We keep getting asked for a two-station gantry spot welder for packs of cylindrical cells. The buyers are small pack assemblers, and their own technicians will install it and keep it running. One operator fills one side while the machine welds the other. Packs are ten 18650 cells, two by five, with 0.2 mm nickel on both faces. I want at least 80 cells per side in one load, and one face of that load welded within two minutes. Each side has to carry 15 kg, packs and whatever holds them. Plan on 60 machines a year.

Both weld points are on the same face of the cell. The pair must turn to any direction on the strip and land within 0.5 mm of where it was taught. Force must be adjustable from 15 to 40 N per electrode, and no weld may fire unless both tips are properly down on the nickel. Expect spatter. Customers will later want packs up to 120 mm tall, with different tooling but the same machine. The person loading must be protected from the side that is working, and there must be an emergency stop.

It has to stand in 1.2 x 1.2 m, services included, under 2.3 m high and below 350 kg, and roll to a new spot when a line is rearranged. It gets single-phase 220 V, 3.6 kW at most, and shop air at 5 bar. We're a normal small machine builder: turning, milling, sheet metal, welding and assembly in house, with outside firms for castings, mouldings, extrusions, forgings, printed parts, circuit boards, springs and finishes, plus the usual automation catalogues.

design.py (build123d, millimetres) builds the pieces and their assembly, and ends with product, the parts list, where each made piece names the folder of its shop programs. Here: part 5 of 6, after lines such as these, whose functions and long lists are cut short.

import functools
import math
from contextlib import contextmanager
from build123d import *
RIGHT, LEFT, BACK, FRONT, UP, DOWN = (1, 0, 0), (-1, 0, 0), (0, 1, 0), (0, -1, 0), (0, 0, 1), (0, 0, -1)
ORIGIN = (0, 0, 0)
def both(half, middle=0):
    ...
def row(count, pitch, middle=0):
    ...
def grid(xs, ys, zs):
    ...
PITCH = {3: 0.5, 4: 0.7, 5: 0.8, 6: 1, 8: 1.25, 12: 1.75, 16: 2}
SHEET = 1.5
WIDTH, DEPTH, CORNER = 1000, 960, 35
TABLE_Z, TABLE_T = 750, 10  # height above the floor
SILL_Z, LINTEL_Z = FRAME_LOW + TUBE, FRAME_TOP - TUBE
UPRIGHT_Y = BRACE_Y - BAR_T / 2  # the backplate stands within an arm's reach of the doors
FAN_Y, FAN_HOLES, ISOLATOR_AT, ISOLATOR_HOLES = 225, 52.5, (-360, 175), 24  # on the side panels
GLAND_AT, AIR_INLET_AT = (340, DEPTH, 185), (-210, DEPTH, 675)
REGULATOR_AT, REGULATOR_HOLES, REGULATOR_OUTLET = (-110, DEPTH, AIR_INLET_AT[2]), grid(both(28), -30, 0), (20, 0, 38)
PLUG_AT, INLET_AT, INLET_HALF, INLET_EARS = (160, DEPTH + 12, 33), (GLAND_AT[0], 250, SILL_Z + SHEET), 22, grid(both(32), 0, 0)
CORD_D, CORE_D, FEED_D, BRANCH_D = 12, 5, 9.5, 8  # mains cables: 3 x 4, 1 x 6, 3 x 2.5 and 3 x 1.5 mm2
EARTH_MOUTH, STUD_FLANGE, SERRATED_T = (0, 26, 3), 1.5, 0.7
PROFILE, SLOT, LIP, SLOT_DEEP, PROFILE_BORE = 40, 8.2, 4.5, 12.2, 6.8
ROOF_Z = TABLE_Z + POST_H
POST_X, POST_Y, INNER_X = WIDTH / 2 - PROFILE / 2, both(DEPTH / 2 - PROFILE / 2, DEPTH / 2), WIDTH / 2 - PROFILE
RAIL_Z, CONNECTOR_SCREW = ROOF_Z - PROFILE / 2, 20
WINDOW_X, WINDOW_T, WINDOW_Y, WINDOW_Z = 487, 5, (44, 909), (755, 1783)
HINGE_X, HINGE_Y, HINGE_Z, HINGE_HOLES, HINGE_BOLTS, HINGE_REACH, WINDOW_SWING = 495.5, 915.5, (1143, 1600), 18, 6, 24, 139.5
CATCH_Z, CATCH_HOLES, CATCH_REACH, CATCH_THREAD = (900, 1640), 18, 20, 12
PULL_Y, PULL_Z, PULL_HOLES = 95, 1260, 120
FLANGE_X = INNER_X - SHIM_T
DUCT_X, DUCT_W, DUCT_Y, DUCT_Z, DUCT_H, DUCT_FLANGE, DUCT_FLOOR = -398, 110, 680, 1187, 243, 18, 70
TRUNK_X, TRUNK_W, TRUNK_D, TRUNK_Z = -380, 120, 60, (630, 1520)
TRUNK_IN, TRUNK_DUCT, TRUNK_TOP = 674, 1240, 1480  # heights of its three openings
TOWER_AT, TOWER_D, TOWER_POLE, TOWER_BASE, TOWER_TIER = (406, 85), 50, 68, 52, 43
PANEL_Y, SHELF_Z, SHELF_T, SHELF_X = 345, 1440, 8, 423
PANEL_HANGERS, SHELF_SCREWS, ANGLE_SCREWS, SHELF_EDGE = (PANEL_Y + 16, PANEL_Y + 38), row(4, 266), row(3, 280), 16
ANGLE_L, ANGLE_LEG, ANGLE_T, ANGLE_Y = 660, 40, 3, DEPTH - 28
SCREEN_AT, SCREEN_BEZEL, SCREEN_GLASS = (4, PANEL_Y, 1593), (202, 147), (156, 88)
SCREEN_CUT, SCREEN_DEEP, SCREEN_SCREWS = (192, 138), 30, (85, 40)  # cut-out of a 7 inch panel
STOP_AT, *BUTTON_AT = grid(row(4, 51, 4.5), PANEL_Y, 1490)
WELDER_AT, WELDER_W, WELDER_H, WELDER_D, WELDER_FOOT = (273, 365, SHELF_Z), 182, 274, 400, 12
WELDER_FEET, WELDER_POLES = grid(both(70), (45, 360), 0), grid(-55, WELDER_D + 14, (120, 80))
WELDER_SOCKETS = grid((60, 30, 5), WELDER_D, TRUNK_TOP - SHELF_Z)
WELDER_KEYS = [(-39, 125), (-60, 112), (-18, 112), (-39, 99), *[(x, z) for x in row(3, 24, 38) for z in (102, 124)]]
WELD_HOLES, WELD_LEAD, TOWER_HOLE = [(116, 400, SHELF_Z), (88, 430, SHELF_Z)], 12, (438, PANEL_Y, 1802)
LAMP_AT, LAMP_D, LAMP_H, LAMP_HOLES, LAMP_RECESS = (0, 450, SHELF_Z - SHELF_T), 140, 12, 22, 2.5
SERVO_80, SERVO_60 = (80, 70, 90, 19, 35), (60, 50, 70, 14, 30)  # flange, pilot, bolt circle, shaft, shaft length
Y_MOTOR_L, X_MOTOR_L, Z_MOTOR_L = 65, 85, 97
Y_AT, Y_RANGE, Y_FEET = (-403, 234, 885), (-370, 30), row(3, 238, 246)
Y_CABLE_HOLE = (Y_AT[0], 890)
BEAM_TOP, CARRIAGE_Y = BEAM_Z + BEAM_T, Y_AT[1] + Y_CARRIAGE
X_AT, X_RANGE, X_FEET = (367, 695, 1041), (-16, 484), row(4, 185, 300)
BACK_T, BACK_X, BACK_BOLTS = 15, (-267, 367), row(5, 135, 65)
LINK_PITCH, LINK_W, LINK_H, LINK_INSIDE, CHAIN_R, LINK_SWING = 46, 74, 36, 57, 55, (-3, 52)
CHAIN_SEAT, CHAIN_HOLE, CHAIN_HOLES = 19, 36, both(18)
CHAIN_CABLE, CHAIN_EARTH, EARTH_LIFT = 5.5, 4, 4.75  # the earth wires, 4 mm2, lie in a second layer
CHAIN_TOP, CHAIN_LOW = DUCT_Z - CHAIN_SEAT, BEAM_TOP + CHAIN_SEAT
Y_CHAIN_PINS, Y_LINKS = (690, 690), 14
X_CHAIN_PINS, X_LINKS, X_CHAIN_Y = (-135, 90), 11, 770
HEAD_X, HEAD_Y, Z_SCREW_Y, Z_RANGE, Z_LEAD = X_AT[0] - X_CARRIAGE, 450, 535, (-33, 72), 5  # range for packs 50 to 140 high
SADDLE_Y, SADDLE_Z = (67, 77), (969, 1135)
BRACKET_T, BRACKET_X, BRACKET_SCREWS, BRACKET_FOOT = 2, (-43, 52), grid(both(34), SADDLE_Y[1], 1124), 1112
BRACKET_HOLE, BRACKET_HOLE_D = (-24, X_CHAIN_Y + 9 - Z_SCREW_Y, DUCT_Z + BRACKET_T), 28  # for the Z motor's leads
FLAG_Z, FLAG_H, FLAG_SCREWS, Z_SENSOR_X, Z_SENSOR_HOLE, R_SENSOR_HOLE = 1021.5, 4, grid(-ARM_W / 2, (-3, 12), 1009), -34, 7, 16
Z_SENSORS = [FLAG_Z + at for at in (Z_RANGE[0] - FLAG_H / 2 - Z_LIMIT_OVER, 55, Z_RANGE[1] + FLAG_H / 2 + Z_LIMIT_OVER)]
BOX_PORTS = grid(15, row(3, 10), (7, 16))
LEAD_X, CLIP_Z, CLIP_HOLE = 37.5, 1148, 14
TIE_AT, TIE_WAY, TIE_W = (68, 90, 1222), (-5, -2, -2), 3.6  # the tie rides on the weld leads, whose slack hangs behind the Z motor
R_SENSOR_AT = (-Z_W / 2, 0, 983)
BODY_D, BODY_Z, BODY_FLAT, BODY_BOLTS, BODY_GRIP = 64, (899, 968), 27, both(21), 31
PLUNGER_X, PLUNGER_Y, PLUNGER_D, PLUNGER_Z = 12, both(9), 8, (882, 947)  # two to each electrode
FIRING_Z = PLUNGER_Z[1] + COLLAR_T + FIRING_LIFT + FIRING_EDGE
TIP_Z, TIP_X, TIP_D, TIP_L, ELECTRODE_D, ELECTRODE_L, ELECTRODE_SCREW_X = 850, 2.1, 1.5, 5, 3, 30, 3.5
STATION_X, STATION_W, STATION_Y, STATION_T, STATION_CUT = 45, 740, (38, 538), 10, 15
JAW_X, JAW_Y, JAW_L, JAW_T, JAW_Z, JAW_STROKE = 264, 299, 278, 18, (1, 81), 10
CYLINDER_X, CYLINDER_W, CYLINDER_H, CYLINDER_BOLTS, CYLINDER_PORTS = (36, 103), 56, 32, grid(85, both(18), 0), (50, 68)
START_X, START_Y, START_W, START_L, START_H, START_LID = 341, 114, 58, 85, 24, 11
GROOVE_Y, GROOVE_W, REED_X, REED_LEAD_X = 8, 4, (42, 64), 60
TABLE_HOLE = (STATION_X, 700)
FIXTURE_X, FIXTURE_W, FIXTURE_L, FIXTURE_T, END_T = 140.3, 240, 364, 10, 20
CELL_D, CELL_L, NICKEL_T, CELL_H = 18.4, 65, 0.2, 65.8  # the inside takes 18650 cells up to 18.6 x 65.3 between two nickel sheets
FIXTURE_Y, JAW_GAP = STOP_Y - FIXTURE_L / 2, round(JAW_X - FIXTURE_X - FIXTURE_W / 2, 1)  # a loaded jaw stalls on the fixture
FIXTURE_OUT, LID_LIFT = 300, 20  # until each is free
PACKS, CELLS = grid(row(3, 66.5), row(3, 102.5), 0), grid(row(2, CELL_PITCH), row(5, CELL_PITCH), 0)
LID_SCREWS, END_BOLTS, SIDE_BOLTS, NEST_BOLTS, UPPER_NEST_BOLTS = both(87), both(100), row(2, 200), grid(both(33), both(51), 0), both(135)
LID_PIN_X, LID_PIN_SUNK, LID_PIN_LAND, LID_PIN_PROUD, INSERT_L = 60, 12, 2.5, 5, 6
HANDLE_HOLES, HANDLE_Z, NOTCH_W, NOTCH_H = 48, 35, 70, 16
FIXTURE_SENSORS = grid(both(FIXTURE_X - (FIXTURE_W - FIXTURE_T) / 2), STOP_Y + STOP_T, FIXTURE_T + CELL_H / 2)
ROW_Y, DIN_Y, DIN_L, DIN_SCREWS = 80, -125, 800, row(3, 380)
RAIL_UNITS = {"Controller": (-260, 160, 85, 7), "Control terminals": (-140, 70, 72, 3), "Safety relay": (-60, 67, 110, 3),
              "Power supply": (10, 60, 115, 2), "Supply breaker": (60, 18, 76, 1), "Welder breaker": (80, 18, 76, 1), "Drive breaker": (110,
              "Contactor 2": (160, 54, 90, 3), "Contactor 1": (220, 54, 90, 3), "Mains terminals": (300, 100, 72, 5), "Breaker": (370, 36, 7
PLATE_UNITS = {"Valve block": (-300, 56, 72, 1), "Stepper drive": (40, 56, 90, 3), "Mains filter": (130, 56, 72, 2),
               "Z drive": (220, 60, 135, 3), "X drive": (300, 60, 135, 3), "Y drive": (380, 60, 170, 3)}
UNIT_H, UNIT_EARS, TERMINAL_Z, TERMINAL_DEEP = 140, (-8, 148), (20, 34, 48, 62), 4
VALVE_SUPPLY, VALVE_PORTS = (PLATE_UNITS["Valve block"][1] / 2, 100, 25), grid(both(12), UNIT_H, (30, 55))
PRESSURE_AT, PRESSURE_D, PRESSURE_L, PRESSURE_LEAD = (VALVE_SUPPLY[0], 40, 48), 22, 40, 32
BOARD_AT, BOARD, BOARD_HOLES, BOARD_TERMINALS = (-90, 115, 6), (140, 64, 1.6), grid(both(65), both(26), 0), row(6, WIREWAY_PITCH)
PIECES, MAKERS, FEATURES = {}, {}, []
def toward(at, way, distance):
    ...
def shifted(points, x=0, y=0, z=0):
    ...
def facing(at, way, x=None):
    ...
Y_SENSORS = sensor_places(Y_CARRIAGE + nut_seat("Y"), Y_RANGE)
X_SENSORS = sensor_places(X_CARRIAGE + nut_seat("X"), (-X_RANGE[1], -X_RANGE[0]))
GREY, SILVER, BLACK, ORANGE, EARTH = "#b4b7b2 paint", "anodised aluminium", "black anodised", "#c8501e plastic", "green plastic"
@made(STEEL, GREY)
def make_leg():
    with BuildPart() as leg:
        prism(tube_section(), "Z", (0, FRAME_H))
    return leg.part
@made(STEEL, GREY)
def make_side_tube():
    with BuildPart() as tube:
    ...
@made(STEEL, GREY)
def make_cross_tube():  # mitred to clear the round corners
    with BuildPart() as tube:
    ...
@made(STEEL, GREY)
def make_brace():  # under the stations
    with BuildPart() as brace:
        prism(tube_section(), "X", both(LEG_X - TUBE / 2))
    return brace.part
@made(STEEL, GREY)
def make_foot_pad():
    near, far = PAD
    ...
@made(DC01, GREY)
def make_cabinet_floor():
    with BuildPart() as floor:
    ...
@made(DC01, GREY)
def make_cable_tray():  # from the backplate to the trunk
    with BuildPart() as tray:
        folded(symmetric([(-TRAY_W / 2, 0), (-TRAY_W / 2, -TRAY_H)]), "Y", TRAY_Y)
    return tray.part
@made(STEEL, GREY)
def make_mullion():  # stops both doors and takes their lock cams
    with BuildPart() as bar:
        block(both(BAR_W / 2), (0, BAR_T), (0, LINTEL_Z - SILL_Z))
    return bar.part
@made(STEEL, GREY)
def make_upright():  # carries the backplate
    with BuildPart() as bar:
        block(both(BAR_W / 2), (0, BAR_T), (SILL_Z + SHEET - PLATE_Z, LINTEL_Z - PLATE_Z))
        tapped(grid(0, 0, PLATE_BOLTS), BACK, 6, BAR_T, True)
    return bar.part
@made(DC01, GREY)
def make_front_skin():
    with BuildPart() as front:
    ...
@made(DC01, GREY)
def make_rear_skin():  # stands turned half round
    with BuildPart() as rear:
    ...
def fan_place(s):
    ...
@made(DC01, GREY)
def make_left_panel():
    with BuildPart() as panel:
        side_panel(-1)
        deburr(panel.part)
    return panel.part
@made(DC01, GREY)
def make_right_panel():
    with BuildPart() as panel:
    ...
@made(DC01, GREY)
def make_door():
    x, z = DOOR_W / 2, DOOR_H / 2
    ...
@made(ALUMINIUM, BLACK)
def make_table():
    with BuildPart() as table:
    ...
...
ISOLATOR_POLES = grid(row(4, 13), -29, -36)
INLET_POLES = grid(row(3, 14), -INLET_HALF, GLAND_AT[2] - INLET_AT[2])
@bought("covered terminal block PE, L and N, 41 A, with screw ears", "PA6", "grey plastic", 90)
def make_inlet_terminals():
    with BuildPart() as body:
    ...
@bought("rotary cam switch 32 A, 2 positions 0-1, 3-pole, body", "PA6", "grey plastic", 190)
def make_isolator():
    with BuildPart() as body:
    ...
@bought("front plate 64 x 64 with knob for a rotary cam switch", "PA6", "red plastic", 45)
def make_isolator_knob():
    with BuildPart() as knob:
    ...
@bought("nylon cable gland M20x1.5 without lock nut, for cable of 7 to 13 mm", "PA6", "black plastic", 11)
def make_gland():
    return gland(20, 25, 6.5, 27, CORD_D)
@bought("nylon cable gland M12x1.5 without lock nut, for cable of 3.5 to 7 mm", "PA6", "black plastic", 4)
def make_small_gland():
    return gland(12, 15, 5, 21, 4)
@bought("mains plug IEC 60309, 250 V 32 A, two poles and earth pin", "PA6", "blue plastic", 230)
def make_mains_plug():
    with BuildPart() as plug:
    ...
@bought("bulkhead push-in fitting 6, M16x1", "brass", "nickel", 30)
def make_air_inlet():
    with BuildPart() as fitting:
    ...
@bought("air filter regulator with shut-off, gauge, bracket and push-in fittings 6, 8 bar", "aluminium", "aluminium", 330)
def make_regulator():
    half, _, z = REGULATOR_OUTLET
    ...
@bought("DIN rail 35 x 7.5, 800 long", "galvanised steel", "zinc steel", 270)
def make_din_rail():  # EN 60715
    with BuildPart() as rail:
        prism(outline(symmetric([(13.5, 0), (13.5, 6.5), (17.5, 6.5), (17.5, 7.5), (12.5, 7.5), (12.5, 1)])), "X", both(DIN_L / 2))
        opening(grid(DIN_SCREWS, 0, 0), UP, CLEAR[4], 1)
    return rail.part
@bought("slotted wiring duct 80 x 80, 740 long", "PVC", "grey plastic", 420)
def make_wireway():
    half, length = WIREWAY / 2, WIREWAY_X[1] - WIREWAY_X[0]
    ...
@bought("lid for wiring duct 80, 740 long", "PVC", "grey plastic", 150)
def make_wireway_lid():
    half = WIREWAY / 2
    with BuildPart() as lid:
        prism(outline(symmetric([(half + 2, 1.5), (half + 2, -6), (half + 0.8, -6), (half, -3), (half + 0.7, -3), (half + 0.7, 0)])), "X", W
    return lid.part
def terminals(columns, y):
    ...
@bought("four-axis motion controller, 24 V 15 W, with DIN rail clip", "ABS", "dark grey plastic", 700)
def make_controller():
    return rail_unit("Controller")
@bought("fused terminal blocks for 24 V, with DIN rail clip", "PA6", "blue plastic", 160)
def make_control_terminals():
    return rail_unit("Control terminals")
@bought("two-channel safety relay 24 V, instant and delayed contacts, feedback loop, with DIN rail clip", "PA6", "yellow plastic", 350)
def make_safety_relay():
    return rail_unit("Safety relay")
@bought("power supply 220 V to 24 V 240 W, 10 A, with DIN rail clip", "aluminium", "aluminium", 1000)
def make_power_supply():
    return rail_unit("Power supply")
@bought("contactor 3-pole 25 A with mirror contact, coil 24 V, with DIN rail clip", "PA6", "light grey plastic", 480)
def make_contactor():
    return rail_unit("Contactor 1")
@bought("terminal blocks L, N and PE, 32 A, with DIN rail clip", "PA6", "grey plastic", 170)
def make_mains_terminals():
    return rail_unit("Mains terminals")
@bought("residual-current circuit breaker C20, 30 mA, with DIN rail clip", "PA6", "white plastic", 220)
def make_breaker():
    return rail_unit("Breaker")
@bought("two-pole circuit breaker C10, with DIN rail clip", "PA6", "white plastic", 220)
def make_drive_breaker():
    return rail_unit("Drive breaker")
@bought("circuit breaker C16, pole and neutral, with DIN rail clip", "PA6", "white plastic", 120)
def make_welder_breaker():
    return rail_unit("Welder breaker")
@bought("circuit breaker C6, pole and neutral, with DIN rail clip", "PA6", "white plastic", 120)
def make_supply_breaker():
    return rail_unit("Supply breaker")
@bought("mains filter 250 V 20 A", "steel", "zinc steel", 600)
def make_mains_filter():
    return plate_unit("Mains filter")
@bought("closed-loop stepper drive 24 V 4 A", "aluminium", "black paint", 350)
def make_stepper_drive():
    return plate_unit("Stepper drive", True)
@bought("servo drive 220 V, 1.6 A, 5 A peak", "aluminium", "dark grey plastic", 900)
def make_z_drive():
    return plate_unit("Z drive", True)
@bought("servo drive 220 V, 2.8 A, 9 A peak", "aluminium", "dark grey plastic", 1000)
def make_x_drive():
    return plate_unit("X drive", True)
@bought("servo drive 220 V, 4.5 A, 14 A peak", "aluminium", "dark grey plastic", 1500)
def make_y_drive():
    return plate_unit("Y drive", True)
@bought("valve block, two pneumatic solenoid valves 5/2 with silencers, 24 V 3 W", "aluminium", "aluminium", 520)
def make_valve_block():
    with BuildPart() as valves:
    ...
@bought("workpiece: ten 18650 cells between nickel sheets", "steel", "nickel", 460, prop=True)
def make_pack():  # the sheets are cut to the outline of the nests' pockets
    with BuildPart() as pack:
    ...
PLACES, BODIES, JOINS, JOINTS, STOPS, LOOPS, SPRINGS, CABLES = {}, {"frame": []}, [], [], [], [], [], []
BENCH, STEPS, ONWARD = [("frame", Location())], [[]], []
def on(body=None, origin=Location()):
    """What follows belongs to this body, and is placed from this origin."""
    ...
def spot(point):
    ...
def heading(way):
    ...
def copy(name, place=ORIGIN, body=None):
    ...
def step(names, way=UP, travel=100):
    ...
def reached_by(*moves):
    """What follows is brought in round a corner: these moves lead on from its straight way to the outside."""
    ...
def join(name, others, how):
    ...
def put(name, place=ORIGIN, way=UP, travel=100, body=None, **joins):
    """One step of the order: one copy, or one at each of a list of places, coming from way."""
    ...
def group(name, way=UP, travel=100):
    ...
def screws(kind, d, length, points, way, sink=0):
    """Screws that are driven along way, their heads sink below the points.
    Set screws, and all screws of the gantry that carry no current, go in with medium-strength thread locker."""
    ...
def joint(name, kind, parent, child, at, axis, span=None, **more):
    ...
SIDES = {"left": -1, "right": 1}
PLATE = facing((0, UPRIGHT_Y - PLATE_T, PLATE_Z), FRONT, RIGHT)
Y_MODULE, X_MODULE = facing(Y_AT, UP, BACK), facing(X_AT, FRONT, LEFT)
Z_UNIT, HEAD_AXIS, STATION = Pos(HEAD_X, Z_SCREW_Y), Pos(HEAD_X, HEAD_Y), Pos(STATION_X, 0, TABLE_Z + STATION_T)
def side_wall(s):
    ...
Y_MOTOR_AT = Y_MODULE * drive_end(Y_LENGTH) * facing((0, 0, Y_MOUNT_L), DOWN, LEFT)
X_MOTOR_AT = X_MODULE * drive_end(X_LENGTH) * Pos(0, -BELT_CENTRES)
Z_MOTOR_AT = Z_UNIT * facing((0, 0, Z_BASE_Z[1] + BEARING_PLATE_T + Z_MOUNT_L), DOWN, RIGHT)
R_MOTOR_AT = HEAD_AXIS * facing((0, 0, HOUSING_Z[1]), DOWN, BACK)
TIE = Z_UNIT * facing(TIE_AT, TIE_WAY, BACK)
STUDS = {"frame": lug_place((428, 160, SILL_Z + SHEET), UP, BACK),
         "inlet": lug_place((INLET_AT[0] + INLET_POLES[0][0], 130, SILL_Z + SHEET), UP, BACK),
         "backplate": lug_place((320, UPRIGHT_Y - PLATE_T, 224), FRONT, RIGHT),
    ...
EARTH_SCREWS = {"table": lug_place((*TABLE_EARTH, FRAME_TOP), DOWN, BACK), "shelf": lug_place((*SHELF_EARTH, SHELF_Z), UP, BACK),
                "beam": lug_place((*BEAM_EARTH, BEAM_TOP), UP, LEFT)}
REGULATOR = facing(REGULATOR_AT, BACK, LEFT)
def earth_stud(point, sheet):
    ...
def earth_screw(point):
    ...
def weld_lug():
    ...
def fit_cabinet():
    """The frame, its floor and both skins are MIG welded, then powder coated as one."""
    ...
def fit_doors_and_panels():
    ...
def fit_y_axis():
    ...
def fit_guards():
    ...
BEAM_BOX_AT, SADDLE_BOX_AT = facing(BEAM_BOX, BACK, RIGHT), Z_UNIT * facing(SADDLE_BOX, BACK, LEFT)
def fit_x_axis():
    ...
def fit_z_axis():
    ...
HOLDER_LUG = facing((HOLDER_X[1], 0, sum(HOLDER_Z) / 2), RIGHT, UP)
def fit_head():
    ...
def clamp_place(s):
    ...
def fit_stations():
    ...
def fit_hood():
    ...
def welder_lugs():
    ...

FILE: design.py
def fit_control_box():
    with group("control panel", UP, 450):
        panel = put("Control panel", (0, PANEL_Y, SHELF_Z))
        earth_stud("control panel", panel)
        put("Panel grommet", facing(TOWER_HOLE, FRONT), FRONT, snap=panel)
        with on(origin=facing(SCREEN_AT, FRONT, RIGHT)):
            join(*step([copy("Touch panel"), copy("Touch glass")]), "glue")
            put("Panel clamp", [Location(), Rot(Z=180)], DOWN)
            screws("Button screw", 4, 10, grid(both(SCREEN_SCREWS[0]), both(SCREEN_SCREWS[1]), -SCREEN_DEEP - 2), UP)
        with on(origin=facing(STOP_AT, FRONT, RIGHT)):
            put("Stop disc")
            step([copy("Stop body", (0, 0, 1)), copy("Stop head", (0, 0, 1))])
            put("Stop nut", facing((0, 0, -SHEET), DOWN), DOWN)
        for name, at in zip(("Reset button", "Run button", "Power button"), BUTTON_AT):
            put(name, facing(at, FRONT), FRONT)
            put("Panel nut", facing(toward(at, BACK, SHEET), BACK), BACK)
    for s in (-1, 1):
        put("Shim", [facing(p, (-s, 0, 0), UP) for p in grid(s * INNER_X, PANEL_HANGERS, RAIL_Z)])
        with reached_by((-s * 20, 30, 0), (0, 0, 100)):
            screws("Button screw", 5, 12, grid(s * FLANGE_X, PANEL_HANGERS, RAIL_Z), (s, 0, 0), -SHEET)
    with group("shelf", FRONT, 1000):
        shelf = put("Shelf", (0, 0, SHELF_Z))
        put("Work light", LAMP_AT, DOWN)
        screws("Button screw", 4, 10, shifted(grid(both(LAMP_HOLES), 0, -3), *LAMP_AT), UP)
    with reached_by((0, 80, 0), (0, 0, 450)):
        screws("Button screw", 5, 8, grid(SHELF_SCREWS, PANEL_Y + SHELF_EDGE, SHELF_Z + SHEET), DOWN)
    with reached_by((0, 0, -50), (0, -DEPTH, 0)):
        screws("Button screw", 5, 10, grid(ANGLE_SCREWS, ANGLE_Y, SHELF_Z - SHELF_T - ANGLE_T), UP)
    put("Shelf grommet", toward(LAMP_AT, UP, SHELF_T), snap=shelf)
    put("Gland", WELD_HOLES)
    earth_screw("shelf")
    with on(origin=Pos(WELDER_AT)):
        parts = [copy(name) for name in ("Welder", "Welder fascia", "Welder bezel", "Welder display")] + [copy("Welder rocker", (59, 0, 62))]
        parts += [copy("Welder key", (x, 0, z)) for x, z in WELDER_KEYS] + [copy("Welder led", p) for p in grid(75, 0, row(4, 20, 208))]
        with reached_by((0, 60, 0), (400, 0, 0)):  # through the right window
            step(parts, UP, 8)
        screws("Button screw", 6, 20, WELDER_FEET, UP, -SHELF_T)
    for place in welder_lugs():
        with on(origin=place):
            weld_lug()


def fit_roof():
    with on(origin=Pos(Z=ROOF_Z + SHEET)):
        with group("roof"):
            earth_stud("roof", put("Roof", (0, 0, -SHEET)))
            with on(origin=Pos(*TOWER_AT)):
                tiers = [copy(name, (0, 0, TOWER_POLE + TOWER_BASE + k * TOWER_TIER)) for k,
                         name in enumerate(("Green lens", "Amber lens", "Red lens", "Tower cap"))]
                step([copy("Tower pole"), copy("Tower base", (0, 0, TOWER_POLE)), *tiers])
                put("Gland nut", facing((0, 0, -SHEET), DOWN), DOWN, 20)
        screws("Cap screw", 8, 16, grid(both(POST_X), POST_Y, 0), DOWN)
        screws("Button screw", 5, 12, grid(0, POST_Y, 0) + grid(both(POST_X), DEPTH / 2, 0), DOWN)


def fit_windows():
    for side, s in SIDES.items():
        name, out, inward = f"{side} window", (s, 0, 0), (-s, 0, 0)
        hinges = [Pos(s * HINGE_X, HINGE_Y, z) * Rot(Y=90 - 90 * s) for z in HINGE_Z]
        for z in CATCH_Z:
            with on(origin=facing((s * POST_X, PROFILE, z), FRONT, out)):
                catch = put("Catch", way=DOWN, travel=30)
                screws("Button screw", 5, 12, grid(0, both(CATCH_HOLES), -3), UP)
        with on(name), group(name, out):
            pane = put("Window", (s * (WINDOW_X + WINDOW_T / 2) - WINDOW_T / 2, 0, WINDOW_Z[0]))
            put("Window pull", facing((s * (WINDOW_X + WINDOW_T), PULL_Y, PULL_Z), out, UP), out)
            pull_holes = grid(s * WINDOW_X, PULL_Y, both(PULL_HOLES, PULL_Z))
            put("Nylon washer", [facing(p, inward) for p in pull_holes], inward, 20)
            screws("Button screw", 5, 16, pull_holes, out, -1)
            for hinge in hinges:
                with on(origin=hinge):
                    leaf, _ = step([copy("Moving leaf"), copy("Fixed leaf", body="frame")], BACK)
                    screws("Button screw", 5, 16, grid(-0.5, -HINGE_REACH, both(HINGE_HOLES)), LEFT)
                    for part, x in (("Nylon washer", WINDOW_X - HINGE_X), ("Small nut", WINDOW_X - HINGE_X - 1)):
                        put(part, [facing(p, LEFT) for p in grid(x, -HINGE_REACH, both(HINGE_HOLES))], LEFT, 20)
        for hinge in hinges:
            with on(origin=hinge), reached_by((0, -300, 0), (-s * 30, 0, 0), (0, 0, 800)):
                screws("Button screw", 5, 12, grid(POST_X - HINGE_X, 1.5, both(HINGE_BOLTS)), BACK)
        undone = {}
        for k, at in enumerate(grid(s * (WINDOW_X + WINDOW_T), PROFILE + CATCH_REACH, CATCH_Z), 1):
            closing = f"{name} screw {k}"
            with on(closing):
                screws("Button screw", 5, 16, [at], inward)
            undone[closing] = 360 * CATCH_THREAD / PITCH[5]
            joint(closing, "screw", "frame", closing, toward(at, inward, WINDOW_T + CATCH_THREAD / 2), out, (0, undone[closing]), pitch=PITCH[5],
                  comes_out=True)
        joint(name, "hinge", "frame", name, (s * HINGE_X, HINGE_Y, HINGE_Z[0]), (0, 0, s), (0, WINDOW_SWING), after=undone)
        STOPS.extend([{"joint": name, "at": 0, "between": [pane, catch]},
                      {"joint": name, "at": WINDOW_SWING, "between": [leaf, "Post-3" if s > 0 else "Post-4"]}])


def fit_fixture():
    """A loose tray: the operator pushes it along the divider to the back stop, and the jaw clamps it."""
    with on("fixture", STATION * Pos(FIXTURE_X, FIXTURE_Y)):
        with group("fixture", FRONT, 500):
            floor = put("Fixture floor")
            top = FIXTURE_T + CELL_H
            put("Fixture side", grid(SIDE_X, 0, FIXTURE_T))
            for turn in (0, 180):
                with on(origin=Rot(Z=turn) * Pos(0, END_Y[0], FIXTURE_T)):
                    with group(f"fixture end {turn}"):
                        end = put("Fixture end")
                        put("Lid pin", (-LID_PIN_X, 0, CELL_H), press=end)
                        put("Thread insert", grid(LID_SCREWS, 0, CELL_H))
                        if not turn:
                            put("Fixture handle", facing((0, -END_T / 2, HANDLE_Z), FRONT, RIGHT), FRONT)
                            screws("Cap screw", 5, 25, grid(both(HANDLE_HOLES), END_T / 2, HANDLE_Z), FRONT, 5.5)
                    screws("Cap screw", 3, 25, grid(SIDE_X, -END_T / 2, CELL_H / 2), BACK, 3.5)
            put("Nest", (0, 0, FIXTURE_T))
            screws("Countersunk screw", 4, 20, fixture_bolts(), UP)
            put("Upper nest", (0, 0, top - FIXTURE_T))
            screws("Countersunk screw", 4, 20, grid(SIDE_X, UPPER_NEST_BOLTS, top), DOWN)
            put("Pack", shifted(PACKS, z=FIXTURE_T), rests=floor)
            lid = put("Fixture lid", (0, 0, top), body="lid")
            undone = {}
            for k, at in enumerate(grid(LID_SCREWS, END_Y, top + FIXTURE_T), 1):
                name = f"lid screw {k}"
                with on(name):
                    screws("Cap screw", 3, 12, [at], DOWN, 3.5)
                undone[name] = 360 * INSERT_L / PITCH[3]
                joint(name, "screw", "fixture", name, toward(at, DOWN, FIXTURE_T + INSERT_L / 2), UP, (0, undone[name]), pitch=PITCH[3], comes_out=True)
        joint("fixture", "slide", "frame", "fixture", ORIGIN, FRONT, (0, FIXTURE_OUT), comes_out=True, lifts_off=True)
        joint("lid", "slide", "fixture", "lid", (0, 0, top), UP, (0, LID_LIFT), comes_out=True, after=undone, holds_by="hand")
        STOPS.extend([{"joint": "fixture", "at": 0, "between": [end, "Back stop-1"]}, {"joint": "lid", "at": 0, "between": [lid, end]}])


# ---------------------------------------------------------------- cable chains
# each chain lies in its own plane, with x toward its bend: plane, upper pin, lower pin, links, the bodies of both ends
CHAINS = {"y": (facing((Y_AT[0], 0, 0), UP, FRONT), -Y_CHAIN_PINS[0], -Y_CHAIN_PINS[1], Y_LINKS, "frame", "beam"),
          "x": (Pos(0, X_CHAIN_Y), *X_CHAIN_PINS, X_LINKS, "saddle", "beam")}


def chain_links(axis, moved=0):
    """(x, z, angle) of each link: straight from the upper pin to the bend, round it, and level back to the lower pin."""
    _, upper, lower, count, *_ = CHAINS[axis]
    upper, lower = (upper + moved, lower) if axis == "x" else (upper, lower - moved)
    rise = CHAIN_LOW + CHAIN_R - CHAIN_TOP

    def link_pins(bend):
        reach = math.hypot(bend - upper, rise)
        slope = math.atan2(rise, bend - upper) + math.asin(CHAIN_R / reach)
        straight = math.sqrt(reach ** 2 - CHAIN_R ** 2)

        def point(s):
            if s < straight:
                return upper + s * math.cos(slope), CHAIN_TOP + s * math.sin(slope)
            turn = min((s - straight) / CHAIN_R - slope, math.pi)
            level = s - straight - CHAIN_R * (turn + slope)
            return bend + CHAIN_R * math.sin(turn) - level, CHAIN_LOW + CHAIN_R * (1 + math.cos(turn))

        s, found = 0, [point(0)]
        for _ in range(count):
            for _ in range(12):
                s += LINK_PITCH - math.dist(point(s), found[-1])
            found.append(point(s))
        return found

    bend = max(upper, lower) + CHAIN_R
    for _ in range(60):
        bend += (lower - link_pins(bend)[-1][0]) / 2
    found = link_pins(bend)
    return [(*a, (math.degrees(math.atan2(a[1] - b[1], b[0] - a[0])) + 90) % 360 - 90) for a, b in zip(found, found[1:])]


def chain_bends(axis, moved=0):
    angles = [0] + [angle for _, _, angle in chain_links(axis, moved)]
    return [b - a for a, b in zip(angles, angles[1:])]


def fit_chain(axis):
    plane, upper, lower, _, above, below = CHAINS[axis]
    with on(origin=plane):
        with on(below):
            end = put("Lower chain end", Pos(lower, 0, CHAIN_LOW) * Rot(Y=180), UP, 50)
            screws("Button screw", 5, 12, grid(lower - CHAIN_HOLE, CHAIN_HOLES, BEAM_TOP + 4), DOWN)
            put("Cable clamp", (lower, 0, CHAIN_LOW), RIGHT, 250, clamp=end)
        with on(above):
            end = put("Upper chain end", (upper, 0, CHAIN_TOP), RIGHT, 200)
            put("Cable clamp", (upper, 0, CHAIN_TOP), RIGHT, 250, clamp=end)
            with reached_by((0, 0, 750)):
                screws("Button screw", 5, 14, grid(upper - CHAIN_HOLE, CHAIN_HOLES, DUCT_Z + (BRACKET_T if axis == "x" else SHEET)), DOWN)
            put("Small nut", [facing(p, DOWN) for p in grid(upper - CHAIN_HOLE, CHAIN_HOLES, DUCT_Z - 4)], DOWN, 50)
        parent = above
        for k, ((x, z, angle), bend) in enumerate(zip(chain_links(axis), chain_bends(axis)), 1):
            body = f"{axis} chain {k}"
            STEPS[-1].append({"put": [copy("Chain link", Pos(x, 0, z) * Rot(Y=angle), body)], "in_place": "opened"})
            joint(body, "hinge", parent, body, (x, 0, z), BACK, [round(limit - bend, 1) for limit in LINK_SWING], limp=True)
            parent = body
        LOOPS.append({"between": [parent, below], "at": spot((lower, 0, CHAIN_LOW)), "axis": heading(BACK)})


# ---------------------------------------------------------------- cables and hoses
def placed(location, point):
    return tuple((location * Pos(point)).position)


def run(body, d, corners):
    """Points along straight runs between corners, with bends of four diameters."""
    corners = [Vector(c) for c in corners]
    ways = [(b - a).normalized() for a, b in zip(corners, corners[1:])]
    points = [(corners[0], ways[0])]
    for corner, before, after in zip(corners[1:], ways, ways[1:]):
        back = max(4 * d * math.tan(math.radians(before.get_angle(after)) / 2), d)
        points += [(corner - before * back, before), (corner + after * back, after)]
    return [node(body, *p) for p in points + [(corners[-1], ways[-1])]]


def node(body, point, way):
    return [body, [round(v, 2) for v in point], [round(v, 4) for v in Vector(way).normalized()]]


def cable(d, *runs, finish="black rubber"):
    CABLES.append({"d": d, "finish": finish, "through": [point for points in runs for point in points]})


def through_chain(axis, lane, lift):
    points = []
    for k, (x, z, angle) in enumerate(chain_links(axis), 1):
        link = CHAINS[axis][0] * Pos(x, lane, z) * Rot(Y=angle)
        way = Vector(placed(link, RIGHT)) - link.position
        points.append(node(f"{axis} chain {k}", placed(link, (LINK_PITCH / 2, 0, lift)), way if axis == "y" else -way))
    return points if axis == "y" else points[::-1]


FREE = {name: shifted(terminals(columns, (ROW_Y + TERMINAL_DEEP) * (1 if name in PLATE_UNITS else -1)), x)
        for name, (x, _, _, columns) in {**RAIL_UNITS, **PLATE_UNITS}.items()}
FREE.update({name: [(BOARD_AT[0] + x, BOARD_AT[1] - BOARD[1] / 2 + 2, BOARD_AT[2] + 6)]
             for name, x in zip(("Board supply", "Board inputs", "Board brake", "Board left valve", "Board right valve", "Board trigger"),
                                BOARD_TERMINALS)})
FREE["Pressure sensor"] = shifted([PRESSURE_AT], PLATE_UNITS["Valve block"][0] + PRESSURE_LEAD, ROW_Y - PRESSURE_D / 2)


def duct_lane():
    return row(7, 7)[len(CABLES) % 7]


def wire(d, first, second, finish="grey plastic"):
    """From a free terminal of one unit through the duct to a free terminal of another."""
    a, b = next((a, b) for a in FREE[first] for b in FREE[second] if abs(a[0] - b[0]) > 8 * d)
    FREE[first].remove(a)
    FREE[second].remove(b)
    lane = duct_lane() if d < BRANCH_D else 0
    cable(d, run("frame", d, [placed(PLATE, p) for p in (a, (a[0], lane, a[2]), (b[0], lane, b[2]), b)]), finish=finish)


def out_of_duct(unit, x):
    """Corners from a free terminal along the duct to x, beyond one of its ends."""
    a = FREE[unit].pop(-1 if x < 0 else 0)
    return [placed(PLATE, p) for p in (a, (a[0], duct_lane(), a[2]), (x, duct_lane(), a[2]))]


def up_the_trunk(unit, x, layer, top):
    corners = out_of_duct(unit, x)
    y, low = DEPTH + 32 + 15 * layer, TRUNK_IN + 6 - 13 * layer
    return corners + [(x, corners[-1][1], low), (x, y, low), (x, y, top)]


def up_through_table(unit, x, hole):
    corners, z = out_of_duct(unit, x), LINTEL_Z - 12
    return corners + [(x, corners[-1][1], z), (*hole, z)]


def into_lug(point, straight=40):
    """The last two corners of an earth wire."""
    lug = STUDS[point] * Pos(Z=STUD_FLANGE) if point in STUDS else EARTH_SCREWS[point] * Pos(Z=SERRATED_T)
    return [placed(lug, toward(EARTH_MOUTH, BACK, straight)), placed(lug, EARTH_MOUTH)]

def wire_earths():
    def earth(corners):
        cable(4, run("frame", 4, corners), finish=EARTH)

    mouth = into_lug("frame")[1]
    corners = out_of_duct("Mains terminals", mouth[0])
    earth(corners + [(*corners[-1][:2], mouth[2]), mouth])
    start = placed(Pos(INLET_AT), toward(INLET_POLES[0], BACK, TERMINAL_DEEP))
    earth([start, toward(start, FRONT, 20), *into_lug("inlet", 20)])
    corners, last = out_of_duct("Mains terminals", 422), into_lug("backplate", 20)
    earth(corners + [(*corners[-1][:2], last[0][2]), *last])
    last = into_lug("table")
    earth(up_through_table("Mains terminals", last[0][0], last[0][:2]) + last)
    last = into_lug("trunk")
    earth(up_the_trunk("Mains terminals", last[0][0], 1, last[0][2] - 50) + last)
    for side, s in SIDES.items():
        corners = out_of_duct("Mains terminals", s * 452)
        earth(corners + [(s * 452, UPRIGHT_Y + 30, corners[-1][2]), *into_lug(f"{side} panel")])
        cable(4, [node("frame", into_lug(f"{side} sill")[1], FRONT), node("frame", (s * 285, 65, 195), (0, -1, 0.2)),
                  node(f"{side} door", into_lug(f"{side} door", 12)[0], UP),
                  node(f"{side} door", into_lug(f"{side} door")[1], UP)], finish=EARTH)
    for k, (point, lane) in enumerate((("rear wall", -32), ("shelf", -38), ("control panel", -44), ("roof", 39))):
        x, y, last = TRUNK_X + lane, 810 - 9 * k, into_lug(point)
        earth(up_the_trunk("Mains terminals", x, 1, TRUNK_TOP) + [(x, y, TRUNK_TOP), (last[0][0], y, TRUNK_TOP), *last])


def wire_cabinet():
    x, _, z = GLAND_AT
    cable(CORD_D, run("frame", CORD_D, [PLUG_AT, toward(PLUG_AT, RIGHT, 60), (x, DEPTH + 78, PLUG_AT[2]), (x, DEPTH + 78, z),
                                        (x, INLET_AT[1] + INLET_HALF - TERMINAL_DEEP, z)]))
    poles = [placed(side_wall(1) * Pos(*ISOLATOR_AT), toward(p, BACK, TERMINAL_DEEP)) for p in ISOLATOR_POLES]
    for k, colour in enumerate(("#5a3a22 plastic", "blue plastic")):
        start, inlet, outlet = placed(Pos(INLET_AT), toward(INLET_POLES[1 + k], BACK, TERMINAL_DEEP)), poles[k], poles[2 + k]
        cable(CORE_D, run("frame", CORE_D, [start, (start[0], inlet[1], z), (*inlet[:2], z), inlet]), finish=colour)
        corners = out_of_duct("Breaker", outlet[0])
        cable(CORE_D, run("frame", CORE_D, corners + [(*outlet[:2], corners[-1][2]), outlet]), finish=colour)
        wire(CORE_D, "Breaker", "Mains filter", colour)
        wire(CORE_D, "Mains filter", "Mains terminals", colour)
    wire(4, "Mains filter", "Mains terminals", EARTH)
    servos = [f"{axis} drive" for axis in "ZXY"]
    for d, *units in ((FEED_D, "Mains terminals", "Welder breaker", "Contactor 1", "Contactor 2"),
                      (FEED_D, "Mains terminals", "Drive breaker"), (BRANCH_D, "Drive breaker", "Contactor 1", "Contactor 2"),
                      *[(BRANCH_D, "Contactor 2", drive) for drive in servos],
                      (FEED_D, "Mains terminals", "Supply breaker"), (7, "Supply breaker", "Power supply"),
                      (5, "Power supply", "Control terminals", "Contactor 1", "Contactor 2", "Stepper drive"),
                      (4, "Control terminals", "Controller", "Safety relay"), (4, "Control terminals", "Safety relay", "Board supply"),
                      *[(4, "Safety relay", unit) for unit in ("Contactor 1", "Contactor 2", *servos)],
                      (4, "Controller", "Board inputs"), (4, "Board left valve", "Valve block"), (4, "Board right valve", "Valve block"),
                      (3, "Pressure sensor", "Controller"), *[(5, "Controller", drive) for drive in ("Stepper drive", *servos)]):
        for first, second in zip(units, units[1:]):
            wire(d, first, second)
    for s in (-1, 1):
        corners, fan = out_of_duct("Control terminals", s * 440), placed(side_wall(s), (fan_place(s) + s * 60, 0, -20))
        cable(3, run("frame", 3, corners + [(s * 440, fan[1] + 40, corners[-1][2]), toward(fan, BACK, 40), fan]))
    (x, _, z), source, valve = AIR_INLET_AT, placed(REGULATOR, REGULATOR_OUTLET), placed(PLATE * Pos(PLATE_UNITS["Valve block"][0], ROW_Y),
            VALVE_SUPPLY)
    cable(6, run("frame", 6, [source, (x, source[1], z), toward(AIR_INLET_AT, BACK, 12)]), finish="blue plastic")
    cable(6, run("frame", 6, [toward(AIR_INLET_AT, FRONT, 18), (x, valve[1], z), (x, *valve[1:]), valve]), finish="blue plastic")


def wire_table():
    for socket in servo_sockets(SERVO_80, Y_MOTOR_L)[:2]:
        end = placed(Y_MOTOR_AT, socket)
        hole = ((end[0] + Y_AT[0]) / 2, Y_CABLE_HOLE[1])
        cable(6, run("frame", 6, up_through_table("Y drive", hole[0], hole) + [(*hole, TABLE_Z + 25), toward(end, DOWN, 25), end]))
    for k, at in enumerate(Y_SENSORS):
        end = placed(Y_MODULE, toward(at, DOWN, SENSOR_TAIL))
        cable(3, run("frame", 3, up_through_table("Controller", -445 + 4 * k, end[:2]) + [end]))
    top = TABLE_Z + STATION_T
    for n, s in enumerate((-1, 1)):
        holes = [(TABLE_HOLE[0] + s * 6, TABLE_HOLE[1] + y) for y in row(5, 5.5)]
        end = placed(STATION, toward(FIXTURE_SENSORS[n], BACK, SENSOR_TAIL))
        cable(3, run("frame", 3, up_through_table("Controller", 425 + 4 * n, holes[0]) + [(*holes[0], top + 12), (end[0], 580, top + 12),
                toward(end, BACK, 30), end]))
        x, over = STATION_X + s * START_X, top + CYLINDER_H + 4
        cable(4, run("frame", 4, up_through_table("Controller", 434 + 5 * n, holes[3]) + [
            (*holes[3], top + 14), (x - s * 45, 560, top + 6), (x - s * 40, 440, top + 20), (x, JAW_Y + 45, over), (x, JAW_Y - 40, over),
                    (x, START_Y + 85, top + 14), (x, START_Y + 7, top + 14)]))
        end = placed(STATION * clamp_place(s), (REED_LEAD_X, s * GROOVE_Y, CYLINDER_H))
        cable(2.5, run("frame", 2.5, up_through_table("Controller", 444 + 3 * n, holes[4]) + [
            (*holes[4], top + 20), (end[0] - s * 25, 570, top + 12), (end[0], JAW_Y + 70, over + 10), (*end[:2], over + 10), end]))
        for k, port in enumerate(CYLINDER_PORTS):
            valve = placed(PLATE * Pos(PLATE_UNITS["Valve block"][0], ROW_Y), VALVE_PORTS[2 * n + k])
            end, hole, z = placed(STATION, (s * (JAW_X + port), JAW_Y + CYLINDER_W / 2, CYLINDER_H - 7)), holes[1 + k], LINTEL_Z - 25
            cable(4, run("frame", 4, [valve, (*valve[:2], z), (valve[0], UPRIGHT_Y + 60, z), (*hole, z), (*hole, top + 14), (end[0] - s * 25, 560, top + 4),
                                      (end[0] - s * 15, 480, top + 4), toward(end, BACK, 40), end]), finish="black plastic")


def wire_control_box():
    sockets, lamp = shifted(WELDER_SOCKETS, *WELDER_AT), toward(LAMP_AT, DOWN, LAMP_RECESS)
    ends = [(4, "Controller", None), (FEED_D, "Contactor 2", sockets[0]), (5, "Controller", sockets[1]), (4, "Board trigger", sockets[2]),
            *[(4, "Controller", toward(at, BACK, BUTTON_DEEP)) for at in BUTTON_AT[::-1]],
            (5, "Controller", (SCREEN_AT[0], PANEL_Y + SCREEN_DEEP, SCREEN_AT[2] - 50)),
            (4, "Control terminals", lamp), (5, "Safety relay", toward(STOP_AT, BACK, STOP_DEEP - 1))]
    for k, (d, unit, end) in enumerate(ends):
        x, y = TRUNK_X + 33 - 6.5 * k, 900 - 9 * k
        corners = up_the_trunk(unit, x, 1, TRUNK_TOP) + [(x, y, TRUNK_TOP)]
        if end is None:
            x, _, z = TOWER_HOLE
            corners += [(x, y, TRUNK_TOP), (x, y, z), (x, PANEL_Y - 40, z), (*TOWER_AT, z), (*TOWER_AT, ROOF_Z + SHEET + TOWER_POLE - 8)]
        elif end == lamp:
            corners += [(end[0], y, TRUNK_TOP), (*end[:2], TRUNK_TOP), end]
        else:
            corners += [(end[0], y, TRUNK_TOP), *[toward(end, BACK, 40)] * (end[2] != TRUNK_TOP), end]
        cable(d, run("frame", d, corners))


def wire_gantry():
    d, lanes, x_lanes = CHAIN_CABLE, row(9, 6), row(6, -6)

    def to_beam(unit, lane, size=d, lift=0):
        x, y, high, top, low = Y_AT[0] + lane, 800 - lift, TRUNK_DUCT + lift, CHAIN_TOP + lift, CHAIN_LOW - lift
        corners = up_the_trunk(unit, x, lift / 13, high) + [(x, y, high), (x, y, top), (x, Y_CHAIN_PINS[0] + 20, top)]
        return run("frame", size, corners) + through_chain("y", lane, lift), [(x, Y_CHAIN_PINS[1] + 20, low), (x, 808 - lane, low)]

    def to_saddle(unit, lane, x_lane, size=d, lift=0):
        before, corners = to_beam(unit, lane, size, lift)
        y, low = X_CHAIN_Y + x_lane, CHAIN_LOW - lift
        corners += [(-120, corners[1][1], low), (-10, y, low), (X_CHAIN_PINS[1] - 20, y, low)]
        return before + run("beam", size, corners) + through_chain("x", x_lane, lift), (X_CHAIN_PINS[0] - 20, y, CHAIN_TOP + lift)

    before, corners = to_beam("Mains terminals", 3, CHAIN_EARTH, EARTH_LIFT)
    cable(CHAIN_EARTH, before, run("beam", CHAIN_EARTH, corners + into_lug("beam")), finish=EARTH)
    (before, start), last = to_saddle("Mains terminals", -3, 0, CHAIN_EARTH, EARTH_LIFT), into_lug("saddle", 15)
    cable(CHAIN_EARTH, before, run("saddle", CHAIN_EARTH, [start, (last[0][0], *start[1:]), *last]), finish=EARTH)
    for k, socket in zip((6, 7), servo_sockets(SERVO_60, X_MOTOR_L)):
        (before, corners), end = to_beam("X drive", lanes[k]), placed(X_MOTOR_AT, socket)
        cable(d, before, run("beam", d, [corners[0], (corners[0][0], 825, CHAIN_LOW), (end[0], 825, end[2]), end]))
    (before, corners), end = to_beam("Controller", lanes[8]), placed(BEAM_BOX_AT, (-15, 0, 11))
    cable(d, before, run("beam", d, corners + [(-190, corners[1][1], CHAIN_LOW), toward(end, LEFT, 45), end]))
    for k, at in enumerate(X_SENSORS):
        start, end = placed(X_MODULE, toward(at, DOWN, SENSOR_TAIL)), placed(BEAM_BOX_AT, BOX_PORTS[1 + 2 * k])
        out, low = (start[0], X_AT[1] + BACK_T + 2.4, start[2]), 1010 - 4 * k
        between = [toward(end, RIGHT, 60)] if k == 0 else [(*out[:2], low), (end[0] + 12 + 6 * k, out[1], low), toward(end, RIGHT, 12 + 6 * k)]
        cable(3, run("beam", 3, [start, out, *between, end]))
    for k, (unit, socket) in enumerate(zip(("Z drive", "Z drive", "Board brake"), servo_sockets(SERVO_60, Z_MOTOR_L))):
        (before, start), end = to_saddle(unit, lanes[k], x_lanes[k]), placed(Z_MOTOR_AT, socket)
        x = HEAD_X + BRACKET_HOLE[0]
        cable(d, before, run("saddle", d, [start, (x, *start[1:]), (x, start[1], CHAIN_TOP + 45), toward(end, BACK, 50), end]))
    for k, socket in zip((3, 4), STEPPER_SOCKETS):
        (before, start), end = to_saddle("Stepper drive", lanes[k], x_lanes[k]), placed(R_MOTOR_AT, socket)
        x = HEAD_X - 72 + 6 * k
        cable(d, before, run("saddle", d, [start, (x, start[1], CHAIN_TOP), (x, 590, CHAIN_TOP + 10)]),
              [node("slide", (end[0] - 46, end[1] + 14, end[2] + 38), (0, -0.5, -1)), node("slide", end, RIGHT)])
    (before, start), end = to_saddle("Controller", lanes[5], x_lanes[5]), placed(SADDLE_BOX_AT, (-15, 0, 11))
    x = end[0] + 40
    cable(d, before, run("saddle", d, [start, (x - 60, start[1], CHAIN_TOP), (x - 60, 690, end[2]), (x, 690, end[2]), (x, *end[1:]), end]))
    for k, z in enumerate(Z_SENSORS):
        start, end = placed(Z_UNIT, (Z_SENSOR_X - 24, SADDLE_Y[0] - 4, z)), placed(SADDLE_BOX_AT, BOX_PORTS[2 * k])
        x = start[0] - 17 + 3 * k
        cable(2.5, run("saddle", 2.5, [start, (x, *start[1:]), (x, start[1], 1118), (x, *end[1:]), end]))
    for k, x in enumerate(both(PLUNGER_X)):
        start, end = placed(HEAD_AXIS, (x, BODY_FLAT + 6, FIRING_Z)), placed(SADDLE_BOX_AT, BOX_PORTS[1 + 2 * k])
        out = HEAD_X - 62 - 3 * k
        cable(2.5, run("head", 2.5, [start, toward(start, BACK, 14 + 3 * k), (HEAD_X - 40, start[1] + 14 + 3 * k, FIRING_Z)]),
              [node("slide", (out - 45, HEAD_Y + 56, 1005), UP), node("saddle", (out, 565, 1115), (0.2, 0.4, 1))],
              run("saddle", 2.5, [(out, 600, end[2]), (out, *end[1:]), end]))
    start, end, out = placed(HEAD_AXIS, toward(R_SENSOR_AT, UP, 24)), placed(SADDLE_BOX_AT, BOX_PORTS[5]), HEAD_X - 68
    cable(2.5, [node("slide", toward(start, LEFT, 4), UP), node("slide", (HEAD_X - 48, HEAD_Y + 4, 1050), LEFT),
                node("slide", (HEAD_X - 85, HEAD_Y + 60, 1010), BACK),
                node("saddle", (out, 565, 1115), (0.2, 0.4, 1))], run("saddle", 2.5, [(out, 600, end[2]), (out, *end[1:]), end]))


def wire_electrodes():
    """Two rope-laid leads of 35 mm2 (0.1 mm strands in soft clear sleeves) hang from the shelf to the holders.

    The loop above each clip is long enough for every corner of X and Y, the one below for the whole of Z and R."""
    for lug, hole, (side, s) in zip(welder_lugs(), WELD_HOLES, reversed(SIDES.items())):
        start, end = placed(lug, LUG_MOUTH), placed(HEAD_AXIS * Rot(Z=90 - 90 * s) * HOLDER_LUG, LUG_MOUTH)
        fixed = run("frame", WELD_LEAD, [start, (hole[0], *start[1:]), (*hole[:2], start[2]), toward(hole, DOWN, SHELF_T + 6)])
        tied = node("saddle", placed(TIE, (0, s * WELD_LEAD / 2, 0)), TIE_WAY)
        clip = run("saddle", WELD_LEAD, grid(HEAD_X + s * LEAD_X, Z_SCREW_Y, (CLIP_Z + 8, CLIP_Z - 8)))
        if s > 0:
            upper = [node("frame", (80, 420, 1325), (-0.3, 0.5, -0.8)), node("saddle", (HEAD_X + 164, 560, 1244), (-0.25, 1, -0.25)), tied,
                     node("saddle", (HEAD_X + LEAD_X, 580, 1201), FRONT)]
            lower = [node("slide", (HEAD_X + 52, 460, 1076), (0, -1, -0.3)), node("slide", (HEAD_X + 50, 384, 1006), DOWN)]
        else:
            upper = [node("frame", (15, 475, 1322), (-0.55, 0.6, -0.55)), tied,
                     node("saddle", (HEAD_X, 620, 1208), (-1, 0, -0.1)), node("saddle", (HEAD_X - 42, 578, 1201), (0, -1, -0.1))]
            lower = [node("slide", (HEAD_X - 72, 468, 1078), (-0.4, -1, -0.35)), node("slide", (HEAD_X - 95, 392, 1005), DOWN)]
        cable(WELD_LEAD, fixed, upper, clip, lower, [node(f"{side} electrode", end, DOWN)], finish="copper")


# ---------------------------------------------------------------- at work
def traverse(start, end, seconds, **more):
    """Moves X and Y together, in short stretches, as both chains roll along."""
    count = math.ceil(max(abs(b - a) for a, b in zip(start, end)) / 45)
    moves = []
    for n in range(1, count + 1):
        move = {name: round(a + (b - a) * n / count, 2) for name, (a, b) in {"x": (start[0], end[0]), "y": (start[1], end[1]), **more}.items()}
        for axis in CHAINS:
            for k, (drawn, now) in enumerate(zip(chain_bends(axis), chain_bends(axis, move[axis])), 1):
                if k not in SETTLING[axis]:
                    move[f"{axis} chain {k}"] = round(now - drawn, 2)
        moves.append({"move": move, "seconds": round(seconds / count, 3), "steady": True})
    return moves


SETTLING = {"y": (1, 8), "x": (1, 7)}  # the hinges of each chain that find their own angle


def weld():
    """The tips come down on the strip, the springs give, and the head lifts again."""
    touch = TABLE_Z + STATION_T + FIXTURE_T + CELL_L + 2 * NICKEL_T - TIP_Z
    return [{"move": {"z": round(touch - give + lift, 2), "left electrode": give, "right electrode": give}, "seconds": seconds}
            for give, lift, seconds in ((0, 0, 0.25), (3, 0, 0.1), (0, 0, 0.1), (0, 25, 0.2))]


def show():
    def over(pack, cell):
        return STATION_X + FIXTURE_X + PACKS[pack][0] + CELLS[cell][0] - HEAD_X, FIXTURE_Y + PACKS[pack][1] + CELLS[cell][1] - HEAD_Y

    moves = [{"move": {"right clamp": JAW_GAP, "z": 45}, "seconds": 0.5}]
    at, turned_to = (0, 0), 0
    for place, turn, seconds in ((over(0, 0), 0, 1.0), (over(0, 5), 0, 0.2), (over(3, 5), 90, 0.4), (over(7, 7), -45, 0.5)):
        moves += traverse(at, place, seconds, r=(turned_to, turn)) + weld()
        at, turned_to = place, turn
    return moves + traverse(at, (0, 0), 1.0, r=(turned_to, 0)) + [{"move": {"right clamp": 0, "z": 0}, "seconds": 0.3},
            {"move": {"fixture": 120}, "seconds": 0.5}]

def copies(name):
    return [place * MAKERS[name]() for place in PLACES[name]]


def listing(name):
    threads = [{k: v for k, v in f.items() if k != "kind"} for f in MAKERS[name].features if f["kind"] == "thread"]
    return {**PIECES[name], "threads": threads} if threads else PIECES[name]


def fit_all():
    fit_cabinet()
    fit_stations()
    fit_y_axis()
    fit_x_axis()
    fit_guards()
    fit_z_axis()
    fit_head()
    fit_chain("x")
    fit_hood()
    fit_chain("y")
    fit_control_box()
    fit_windows()
    fit_roof()
    fit_doors_and_panels()
    fit_fixture()
    wire_cabinet()
    wire_gantry()
    wire_control_box()
    wire_table()
    wire_electrodes()
    wire_earths()


if __name__ == "__main__":
    fit_all()
    assembly = Compound(children=[
        *copies("Side tube"),  # Side tube
        *copies("Leg"),  # Leg
        *copies("Cross tube"),  # Cross tube
        *copies("Foot pad"),  # Foot pad
        *copies("Cabinet floor"),  # Cabinet floor
        *copies("Earth stud"),  # Earth stud
        *copies("Earth lug"),  # Earth lug
        *copies("Earth nut"),  # Earth nut
        *copies("Brace"),  # Brace
        *copies("Cable tray"),  # Cable tray
        *copies("Mullion"),  # Mullion
        *copies("Upright"),  # Upright
        *copies("Front skin"),  # Front skin
        *copies("Rear skin"),  # Rear skin
        *copies("Clinch nut"),  # Clinch nut
        *copies("Foot"),  # Foot
        *copies("Foot nut"),  # Foot nut
        *copies("Castor"),  # Castor
        *copies("Rivet nut"),  # Rivet nut
        *copies("Gland"),  # Gland
        *copies("Gland nut"),  # Gland nut
        *copies("Air inlet"),  # Air inlet
        *copies("Panel nut"),  # Panel nut
        *copies("Trunk grommet"),  # Trunk grommet
        *copies("Regulator"),  # Regulator
        *copies("Button screw M4x8"),  # Button screw M4x8
        *copies("Mains plug"),  # Mains plug
        *copies("Inlet terminals"),  # Inlet terminals
        *copies("Tapping screw 4.2x9.5"),  # Tapping screw 4.2x9.5
        *copies("Table"),  # Table
        *copies("Serrated washer"),  # Serrated washer
        *copies("Button screw M6x8"),  # Button screw M6x8
        *copies("Countersunk screw M8x25"),  # Countersunk screw M8x25
        *copies("Table nut"),  # Table nut
        *copies("Table grommet"),  # Table grommet
        *copies("Backplate"),  # Backplate
        *copies("Standoff"),  # Standoff
        *copies("Output board"),  # Output board
        *copies("Wireway"),  # Wireway
        *copies("Din rail"),  # Din rail
        *copies("Controller"),  # Controller
        *copies("Control terminals"),  # Control terminals
        *copies("Safety relay"),  # Safety relay
        *copies("Power supply"),  # Power supply
        *copies("Supply breaker"),  # Supply breaker
        *copies("Welder breaker"),  # Welder breaker
        *copies("Drive breaker"),  # Drive breaker
        *copies("Contactor"),  # Contactor
        *copies("Mains terminals"),  # Mains terminals
        *copies("Breaker"),  # Breaker
        *copies("Valve block"),  # Valve block
        *copies("Stepper drive"),  # Stepper drive
        *copies("Mains filter"),  # Mains filter
        *copies("Z drive"),  # Z drive
        *copies("X drive"),  # X drive
        *copies("Y drive"),  # Y drive
        *copies("Pressure sensor"),  # Pressure sensor
        *copies("Wireway lid"),  # Wireway lid
        *copies("Station plate"),  # Station plate
        *copies("Divider"),  # Divider
        *copies("Back stop"),  # Back stop
        *copies("Countersunk screw M5x20"),  # Countersunk screw M5x20
        *copies("Fixture sensor"),  # Fixture sensor
        *copies("Stop ledge"),  # Stop ledge
        *copies("Countersunk screw M4x20"),  # Countersunk screw M4x20
        *copies("Divider strip"),  # Divider strip
        *copies("Countersunk screw M4x12"),  # Countersunk screw M4x12
        *copies("Washer"),  # Washer
        *copies("Button screw M6x20"),  # Button screw M6x20
        *copies("Cylinder"),  # Cylinder
        *copies("Cylinder yoke"),  # Cylinder yoke
        *copies("Clamp sensor"),  # Clamp sensor
        *copies("Jaw"),  # Jaw
        *copies("Cap screw M5x20"),  # Cap screw M5x20
        *copies("Jaw strip"),  # Jaw strip
        *copies("Start box"),  # Start box
        *copies("Button screw M4x20"),  # Button screw M4x20
        *copies("Small gland"),  # Small gland
        *copies("Small gland nut"),  # Small gland nut
        *copies("Start lid"),  # Start lid
        *copies("Start button"),  # Start button
        *copies("Cap screw M3x16"),  # Cap screw M3x16
        *copies("Cap screw M5x45"),  # Cap screw M5x45
        *copies("Riser foot"),  # Riser foot
        *copies("Pillar"),  # Pillar
        *copies("Countersunk screw M6x20"),  # Countersunk screw M6x20
        *copies("Riser side"),  # Riser side
        *copies("Button screw M4x10"),  # Button screw M4x10
        *copies("Cap screw M6x18"),  # Cap screw M6x18
        *copies("Y body"),  # Y body
        *copies("Small dowel"),  # Small dowel
        *copies("Small diamond pin"),  # Small diamond pin
        *copies("Axis sensor"),  # Axis sensor
        *copies("Cap screw M6x20"),  # Cap screw M6x20
        *copies("Y rail"),  # Y rail
        *copies("Cap screw M4x16"),  # Cap screw M4x16
        *copies("Guide block"),  # Guide block
        *copies("Carriage"),  # Carriage
        *copies("Cap screw M4x30"),  # Cap screw M4x30
        *copies("Y screw"),  # Y screw
        *copies("Y nut"),  # Y nut
        *copies("Cap screw M4x20"),  # Cap screw M4x20
        *copies("Dowel"),  # Dowel
        *copies("Diamond pin"),  # Diamond pin
        *copies("Bearing plate"),  # Bearing plate
        *copies("Cap screw M3x25"),  # Cap screw M3x25
        *copies("Outer ring 7001"),  # Outer ring 7001
        *copies("Inner ring 7001"),  # Inner ring 7001
        *copies("Retainer"),  # Retainer
        *copies("Countersunk screw M3x10"),  # Countersunk screw M3x10
        *copies("Spacer"),  # Spacer
        *copies("Lock nut"),  # Lock nut
        *copies("Outer ring 6000"),  # Outer ring 6000
        *copies("Inner ring 6000"),  # Inner ring 6000
        *copies("Circlip"),  # Circlip
        *copies("End cap"),  # End cap
        *copies("Button screw M3x25"),  # Button screw M3x25
        *copies("End buffer"),  # End buffer
        *copies("Y cover"),  # Y cover
        *copies("Y coupling"),  # Y coupling
        *copies("Cap screw M4x12"),  # Cap screw M4x12
        *copies("Support post"),  # Support post
        *copies("Cap screw M8x25"),  # Cap screw M8x25
        *copies("Support beam"),  # Support beam
        *copies("Cap screw M8x40"),  # Cap screw M8x40
        *copies("Beam plate"),  # Beam plate
        *copies("Beam back"),  # Beam back
        *copies("Cap screw M6x16"),  # Cap screw M6x16
        *copies("X body"),  # X body
        *copies("X rail"),  # X rail
        *copies("Short guide block"),  # Short guide block
        *copies("Short carriage"),  # Short carriage
        *copies("X screw"),  # X screw
        *copies("X nut"),  # X nut
        *copies("X cover"),  # X cover
        *copies("Motor plate"),  # Motor plate
        *copies("X motor"),  # X motor
        *copies("X rotor"),  # X rotor
        *copies("Cap screw M5x16"),  # Cap screw M5x16
        *copies("Small washer"),  # Small washer
        *copies("Screw pulley"),  # Screw pulley
        *copies("Motor pulley"),  # Motor pulley
        *copies("Belt"),  # Belt
        *copies("Belt case"),  # Belt case
        *copies("Button screw M3x8"),  # Button screw M3x8
        *copies("Junction box"),  # Junction box
        *copies("Inner guard"),  # Inner guard
        *copies("Button screw M5x10"),  # Button screw M5x10
        *copies("Outer guard"),  # Outer guard
        *copies("Saddle"),  # Saddle
        *copies("Chain bracket"),  # Chain bracket
        *copies("Bracket grommet"),  # Bracket grommet
        *copies("Flat sensor"),  # Flat sensor
        *copies("Button screw M3x16"),  # Button screw M3x16
        *copies("Z base"),  # Z base
        *copies("Z rail"),  # Z rail
        *copies("Cap screw M3x8"),  # Cap screw M3x8
        *copies("Z guide block"),  # Z guide block
        *copies("Slide plate"),  # Slide plate
        *copies("Head arm"),  # Head arm
        *copies("Z screw"),  # Z screw
        *copies("Z nut"),  # Z nut
        *copies("Z flag"),  # Z flag
        *copies("Cap screw M5x35"),  # Cap screw M5x35
        *copies("Z bearing plate"),  # Z bearing plate
        *copies("Cap screw M5x25"),  # Cap screw M5x25
        *copies("Outer ring 7000"),  # Outer ring 7000
        *copies("Inner ring 7000"),  # Inner ring 7000
        *copies("Z lock nut"),  # Z lock nut
        *copies("Z coupling"),  # Z coupling
        *copies("Cap screw M3x10"),  # Cap screw M3x10
        *copies("Z motor mount"),  # Z motor mount
        *copies("Outer ring 608"),  # Outer ring 608
        *copies("Inner ring 608"),  # Inner ring 608
        *copies("Z circlip"),  # Z circlip
        *copies("Z foot"),  # Z foot
        *copies("Buffer"),  # Buffer
        *copies("Z motor"),  # Z motor
        *copies("Z rotor"),  # Z rotor
        *copies("Cap screw M5x70"),  # Cap screw M5x70
        *copies("Spindle housing"),  # Spindle housing
        *copies("Head body"),  # Head body
        *copies("Ball bush"),  # Ball bush
        *copies("Wiper plate"),  # Wiper plate
        *copies("Force stud"),  # Force stud
        *copies("Spring seat"),  # Spring seat
        *copies("Spring"),  # Spring
        *copies("Left holder"),  # Left holder
        *copies("Holder tape"),  # Holder tape
        *copies("Insulator"),  # Insulator
        *copies("Electrode"),  # Electrode
        *copies("Set screw M4x12"),  # Set screw M4x12
        *copies("Plunger"),  # Plunger
        *copies("Stop collar"),  # Stop collar
        *copies("Button screw M4x12"),  # Button screw M4x12
        *copies("Lug"),  # Lug
        *copies("Wave washer"),  # Wave washer
        *copies("Button screw M8x12"),  # Button screw M8x12
        *copies("Right holder"),  # Right holder
        *copies("Firing sensor"),  # Firing sensor
        *copies("Spindle"),  # Spindle
        *copies("Home vane"),  # Home vane
        *copies("Cap screw M5x40"),  # Cap screw M5x40
        *copies("R coupling"),  # R coupling
        *copies("R motor"),  # R motor
        *copies("Encoder cap"),  # Encoder cap
        *copies("R rotor"),  # R rotor
        *copies("Cap screw M5x55"),  # Cap screw M5x55
        *copies("Lead clip"),  # Lead clip
        *copies("Cable tie"),  # Cable tie
        *copies("Lower chain end"),  # Lower chain end
        *copies("Button screw M5x12"),  # Button screw M5x12
        *copies("Cable clamp"),  # Cable clamp
        *copies("Upper chain end"),  # Upper chain end
        *copies("Button screw M5x14"),  # Button screw M5x14
        *copies("Small nut"),  # Small nut
        *copies("Chain link"),  # Chain link
        *copies("Post"),  # Post
        *copies("Spring nut"),  # Spring nut
        *copies("Slot nut"),  # Slot nut
        *copies("Cross rail"),  # Cross rail
        *copies("Slot strip"),  # Slot strip
        *copies("Corner connector"),  # Corner connector
        *copies("Set screw M6x10"),  # Set screw M6x10
        *copies("Side rail"),  # Side rail
        *copies("Rear wall"),  # Rear wall
        *copies("Shelf angle"),  # Shelf angle
        *copies("Duct side"),  # Duct side
        *copies("Duct front"),  # Duct front
        *copies("Duct grommet"),  # Duct grommet
        *copies("Shim"),  # Shim
        *copies("Y motor mount"),  # Y motor mount
        *copies("Y motor"),  # Y motor
        *copies("Y rotor"),  # Y rotor
        *copies("Cap screw M5x90"),  # Cap screw M5x90
        *copies("Trunk"),  # Trunk
        *copies("Button screw M4x6"),  # Button screw M4x6
        *copies("Control panel"),  # Control panel
        *copies("Panel grommet"),  # Panel grommet
        *copies("Touch panel"),  # Touch panel
        *copies("Touch glass"),  # Touch glass
        *copies("Panel clamp"),  # Panel clamp
        *copies("Stop disc"),  # Stop disc
        *copies("Stop body"),  # Stop body
        *copies("Stop head"),  # Stop head
        *copies("Stop nut"),  # Stop nut
        *copies("Reset button"),  # Reset button
        *copies("Run button"),  # Run button
        *copies("Power button"),  # Power button
        *copies("Shelf"),  # Shelf
        *copies("Work light"),  # Work light
        *copies("Button screw M5x8"),  # Button screw M5x8
        *copies("Shelf grommet"),  # Shelf grommet
        *copies("Welder"),  # Welder
        *copies("Welder fascia"),  # Welder fascia
        *copies("Welder bezel"),  # Welder bezel
        *copies("Welder display"),  # Welder display
        *copies("Welder rocker"),  # Welder rocker
        *copies("Welder key"),  # Welder key
        *copies("Welder led"),  # Welder led
        *copies("Catch"),  # Catch
        *copies("Window"),  # Window
        *copies("Window pull"),  # Window pull
        *copies("Nylon washer"),  # Nylon washer
        *copies("Button screw M5x16"),  # Button screw M5x16
        *copies("Moving leaf"),  # Moving leaf
        *copies("Fixed leaf"),  # Fixed leaf
        *copies("Roof"),  # Roof
        *copies("Green lens"),  # Green lens
        *copies("Amber lens"),  # Amber lens
        *copies("Red lens"),  # Red lens
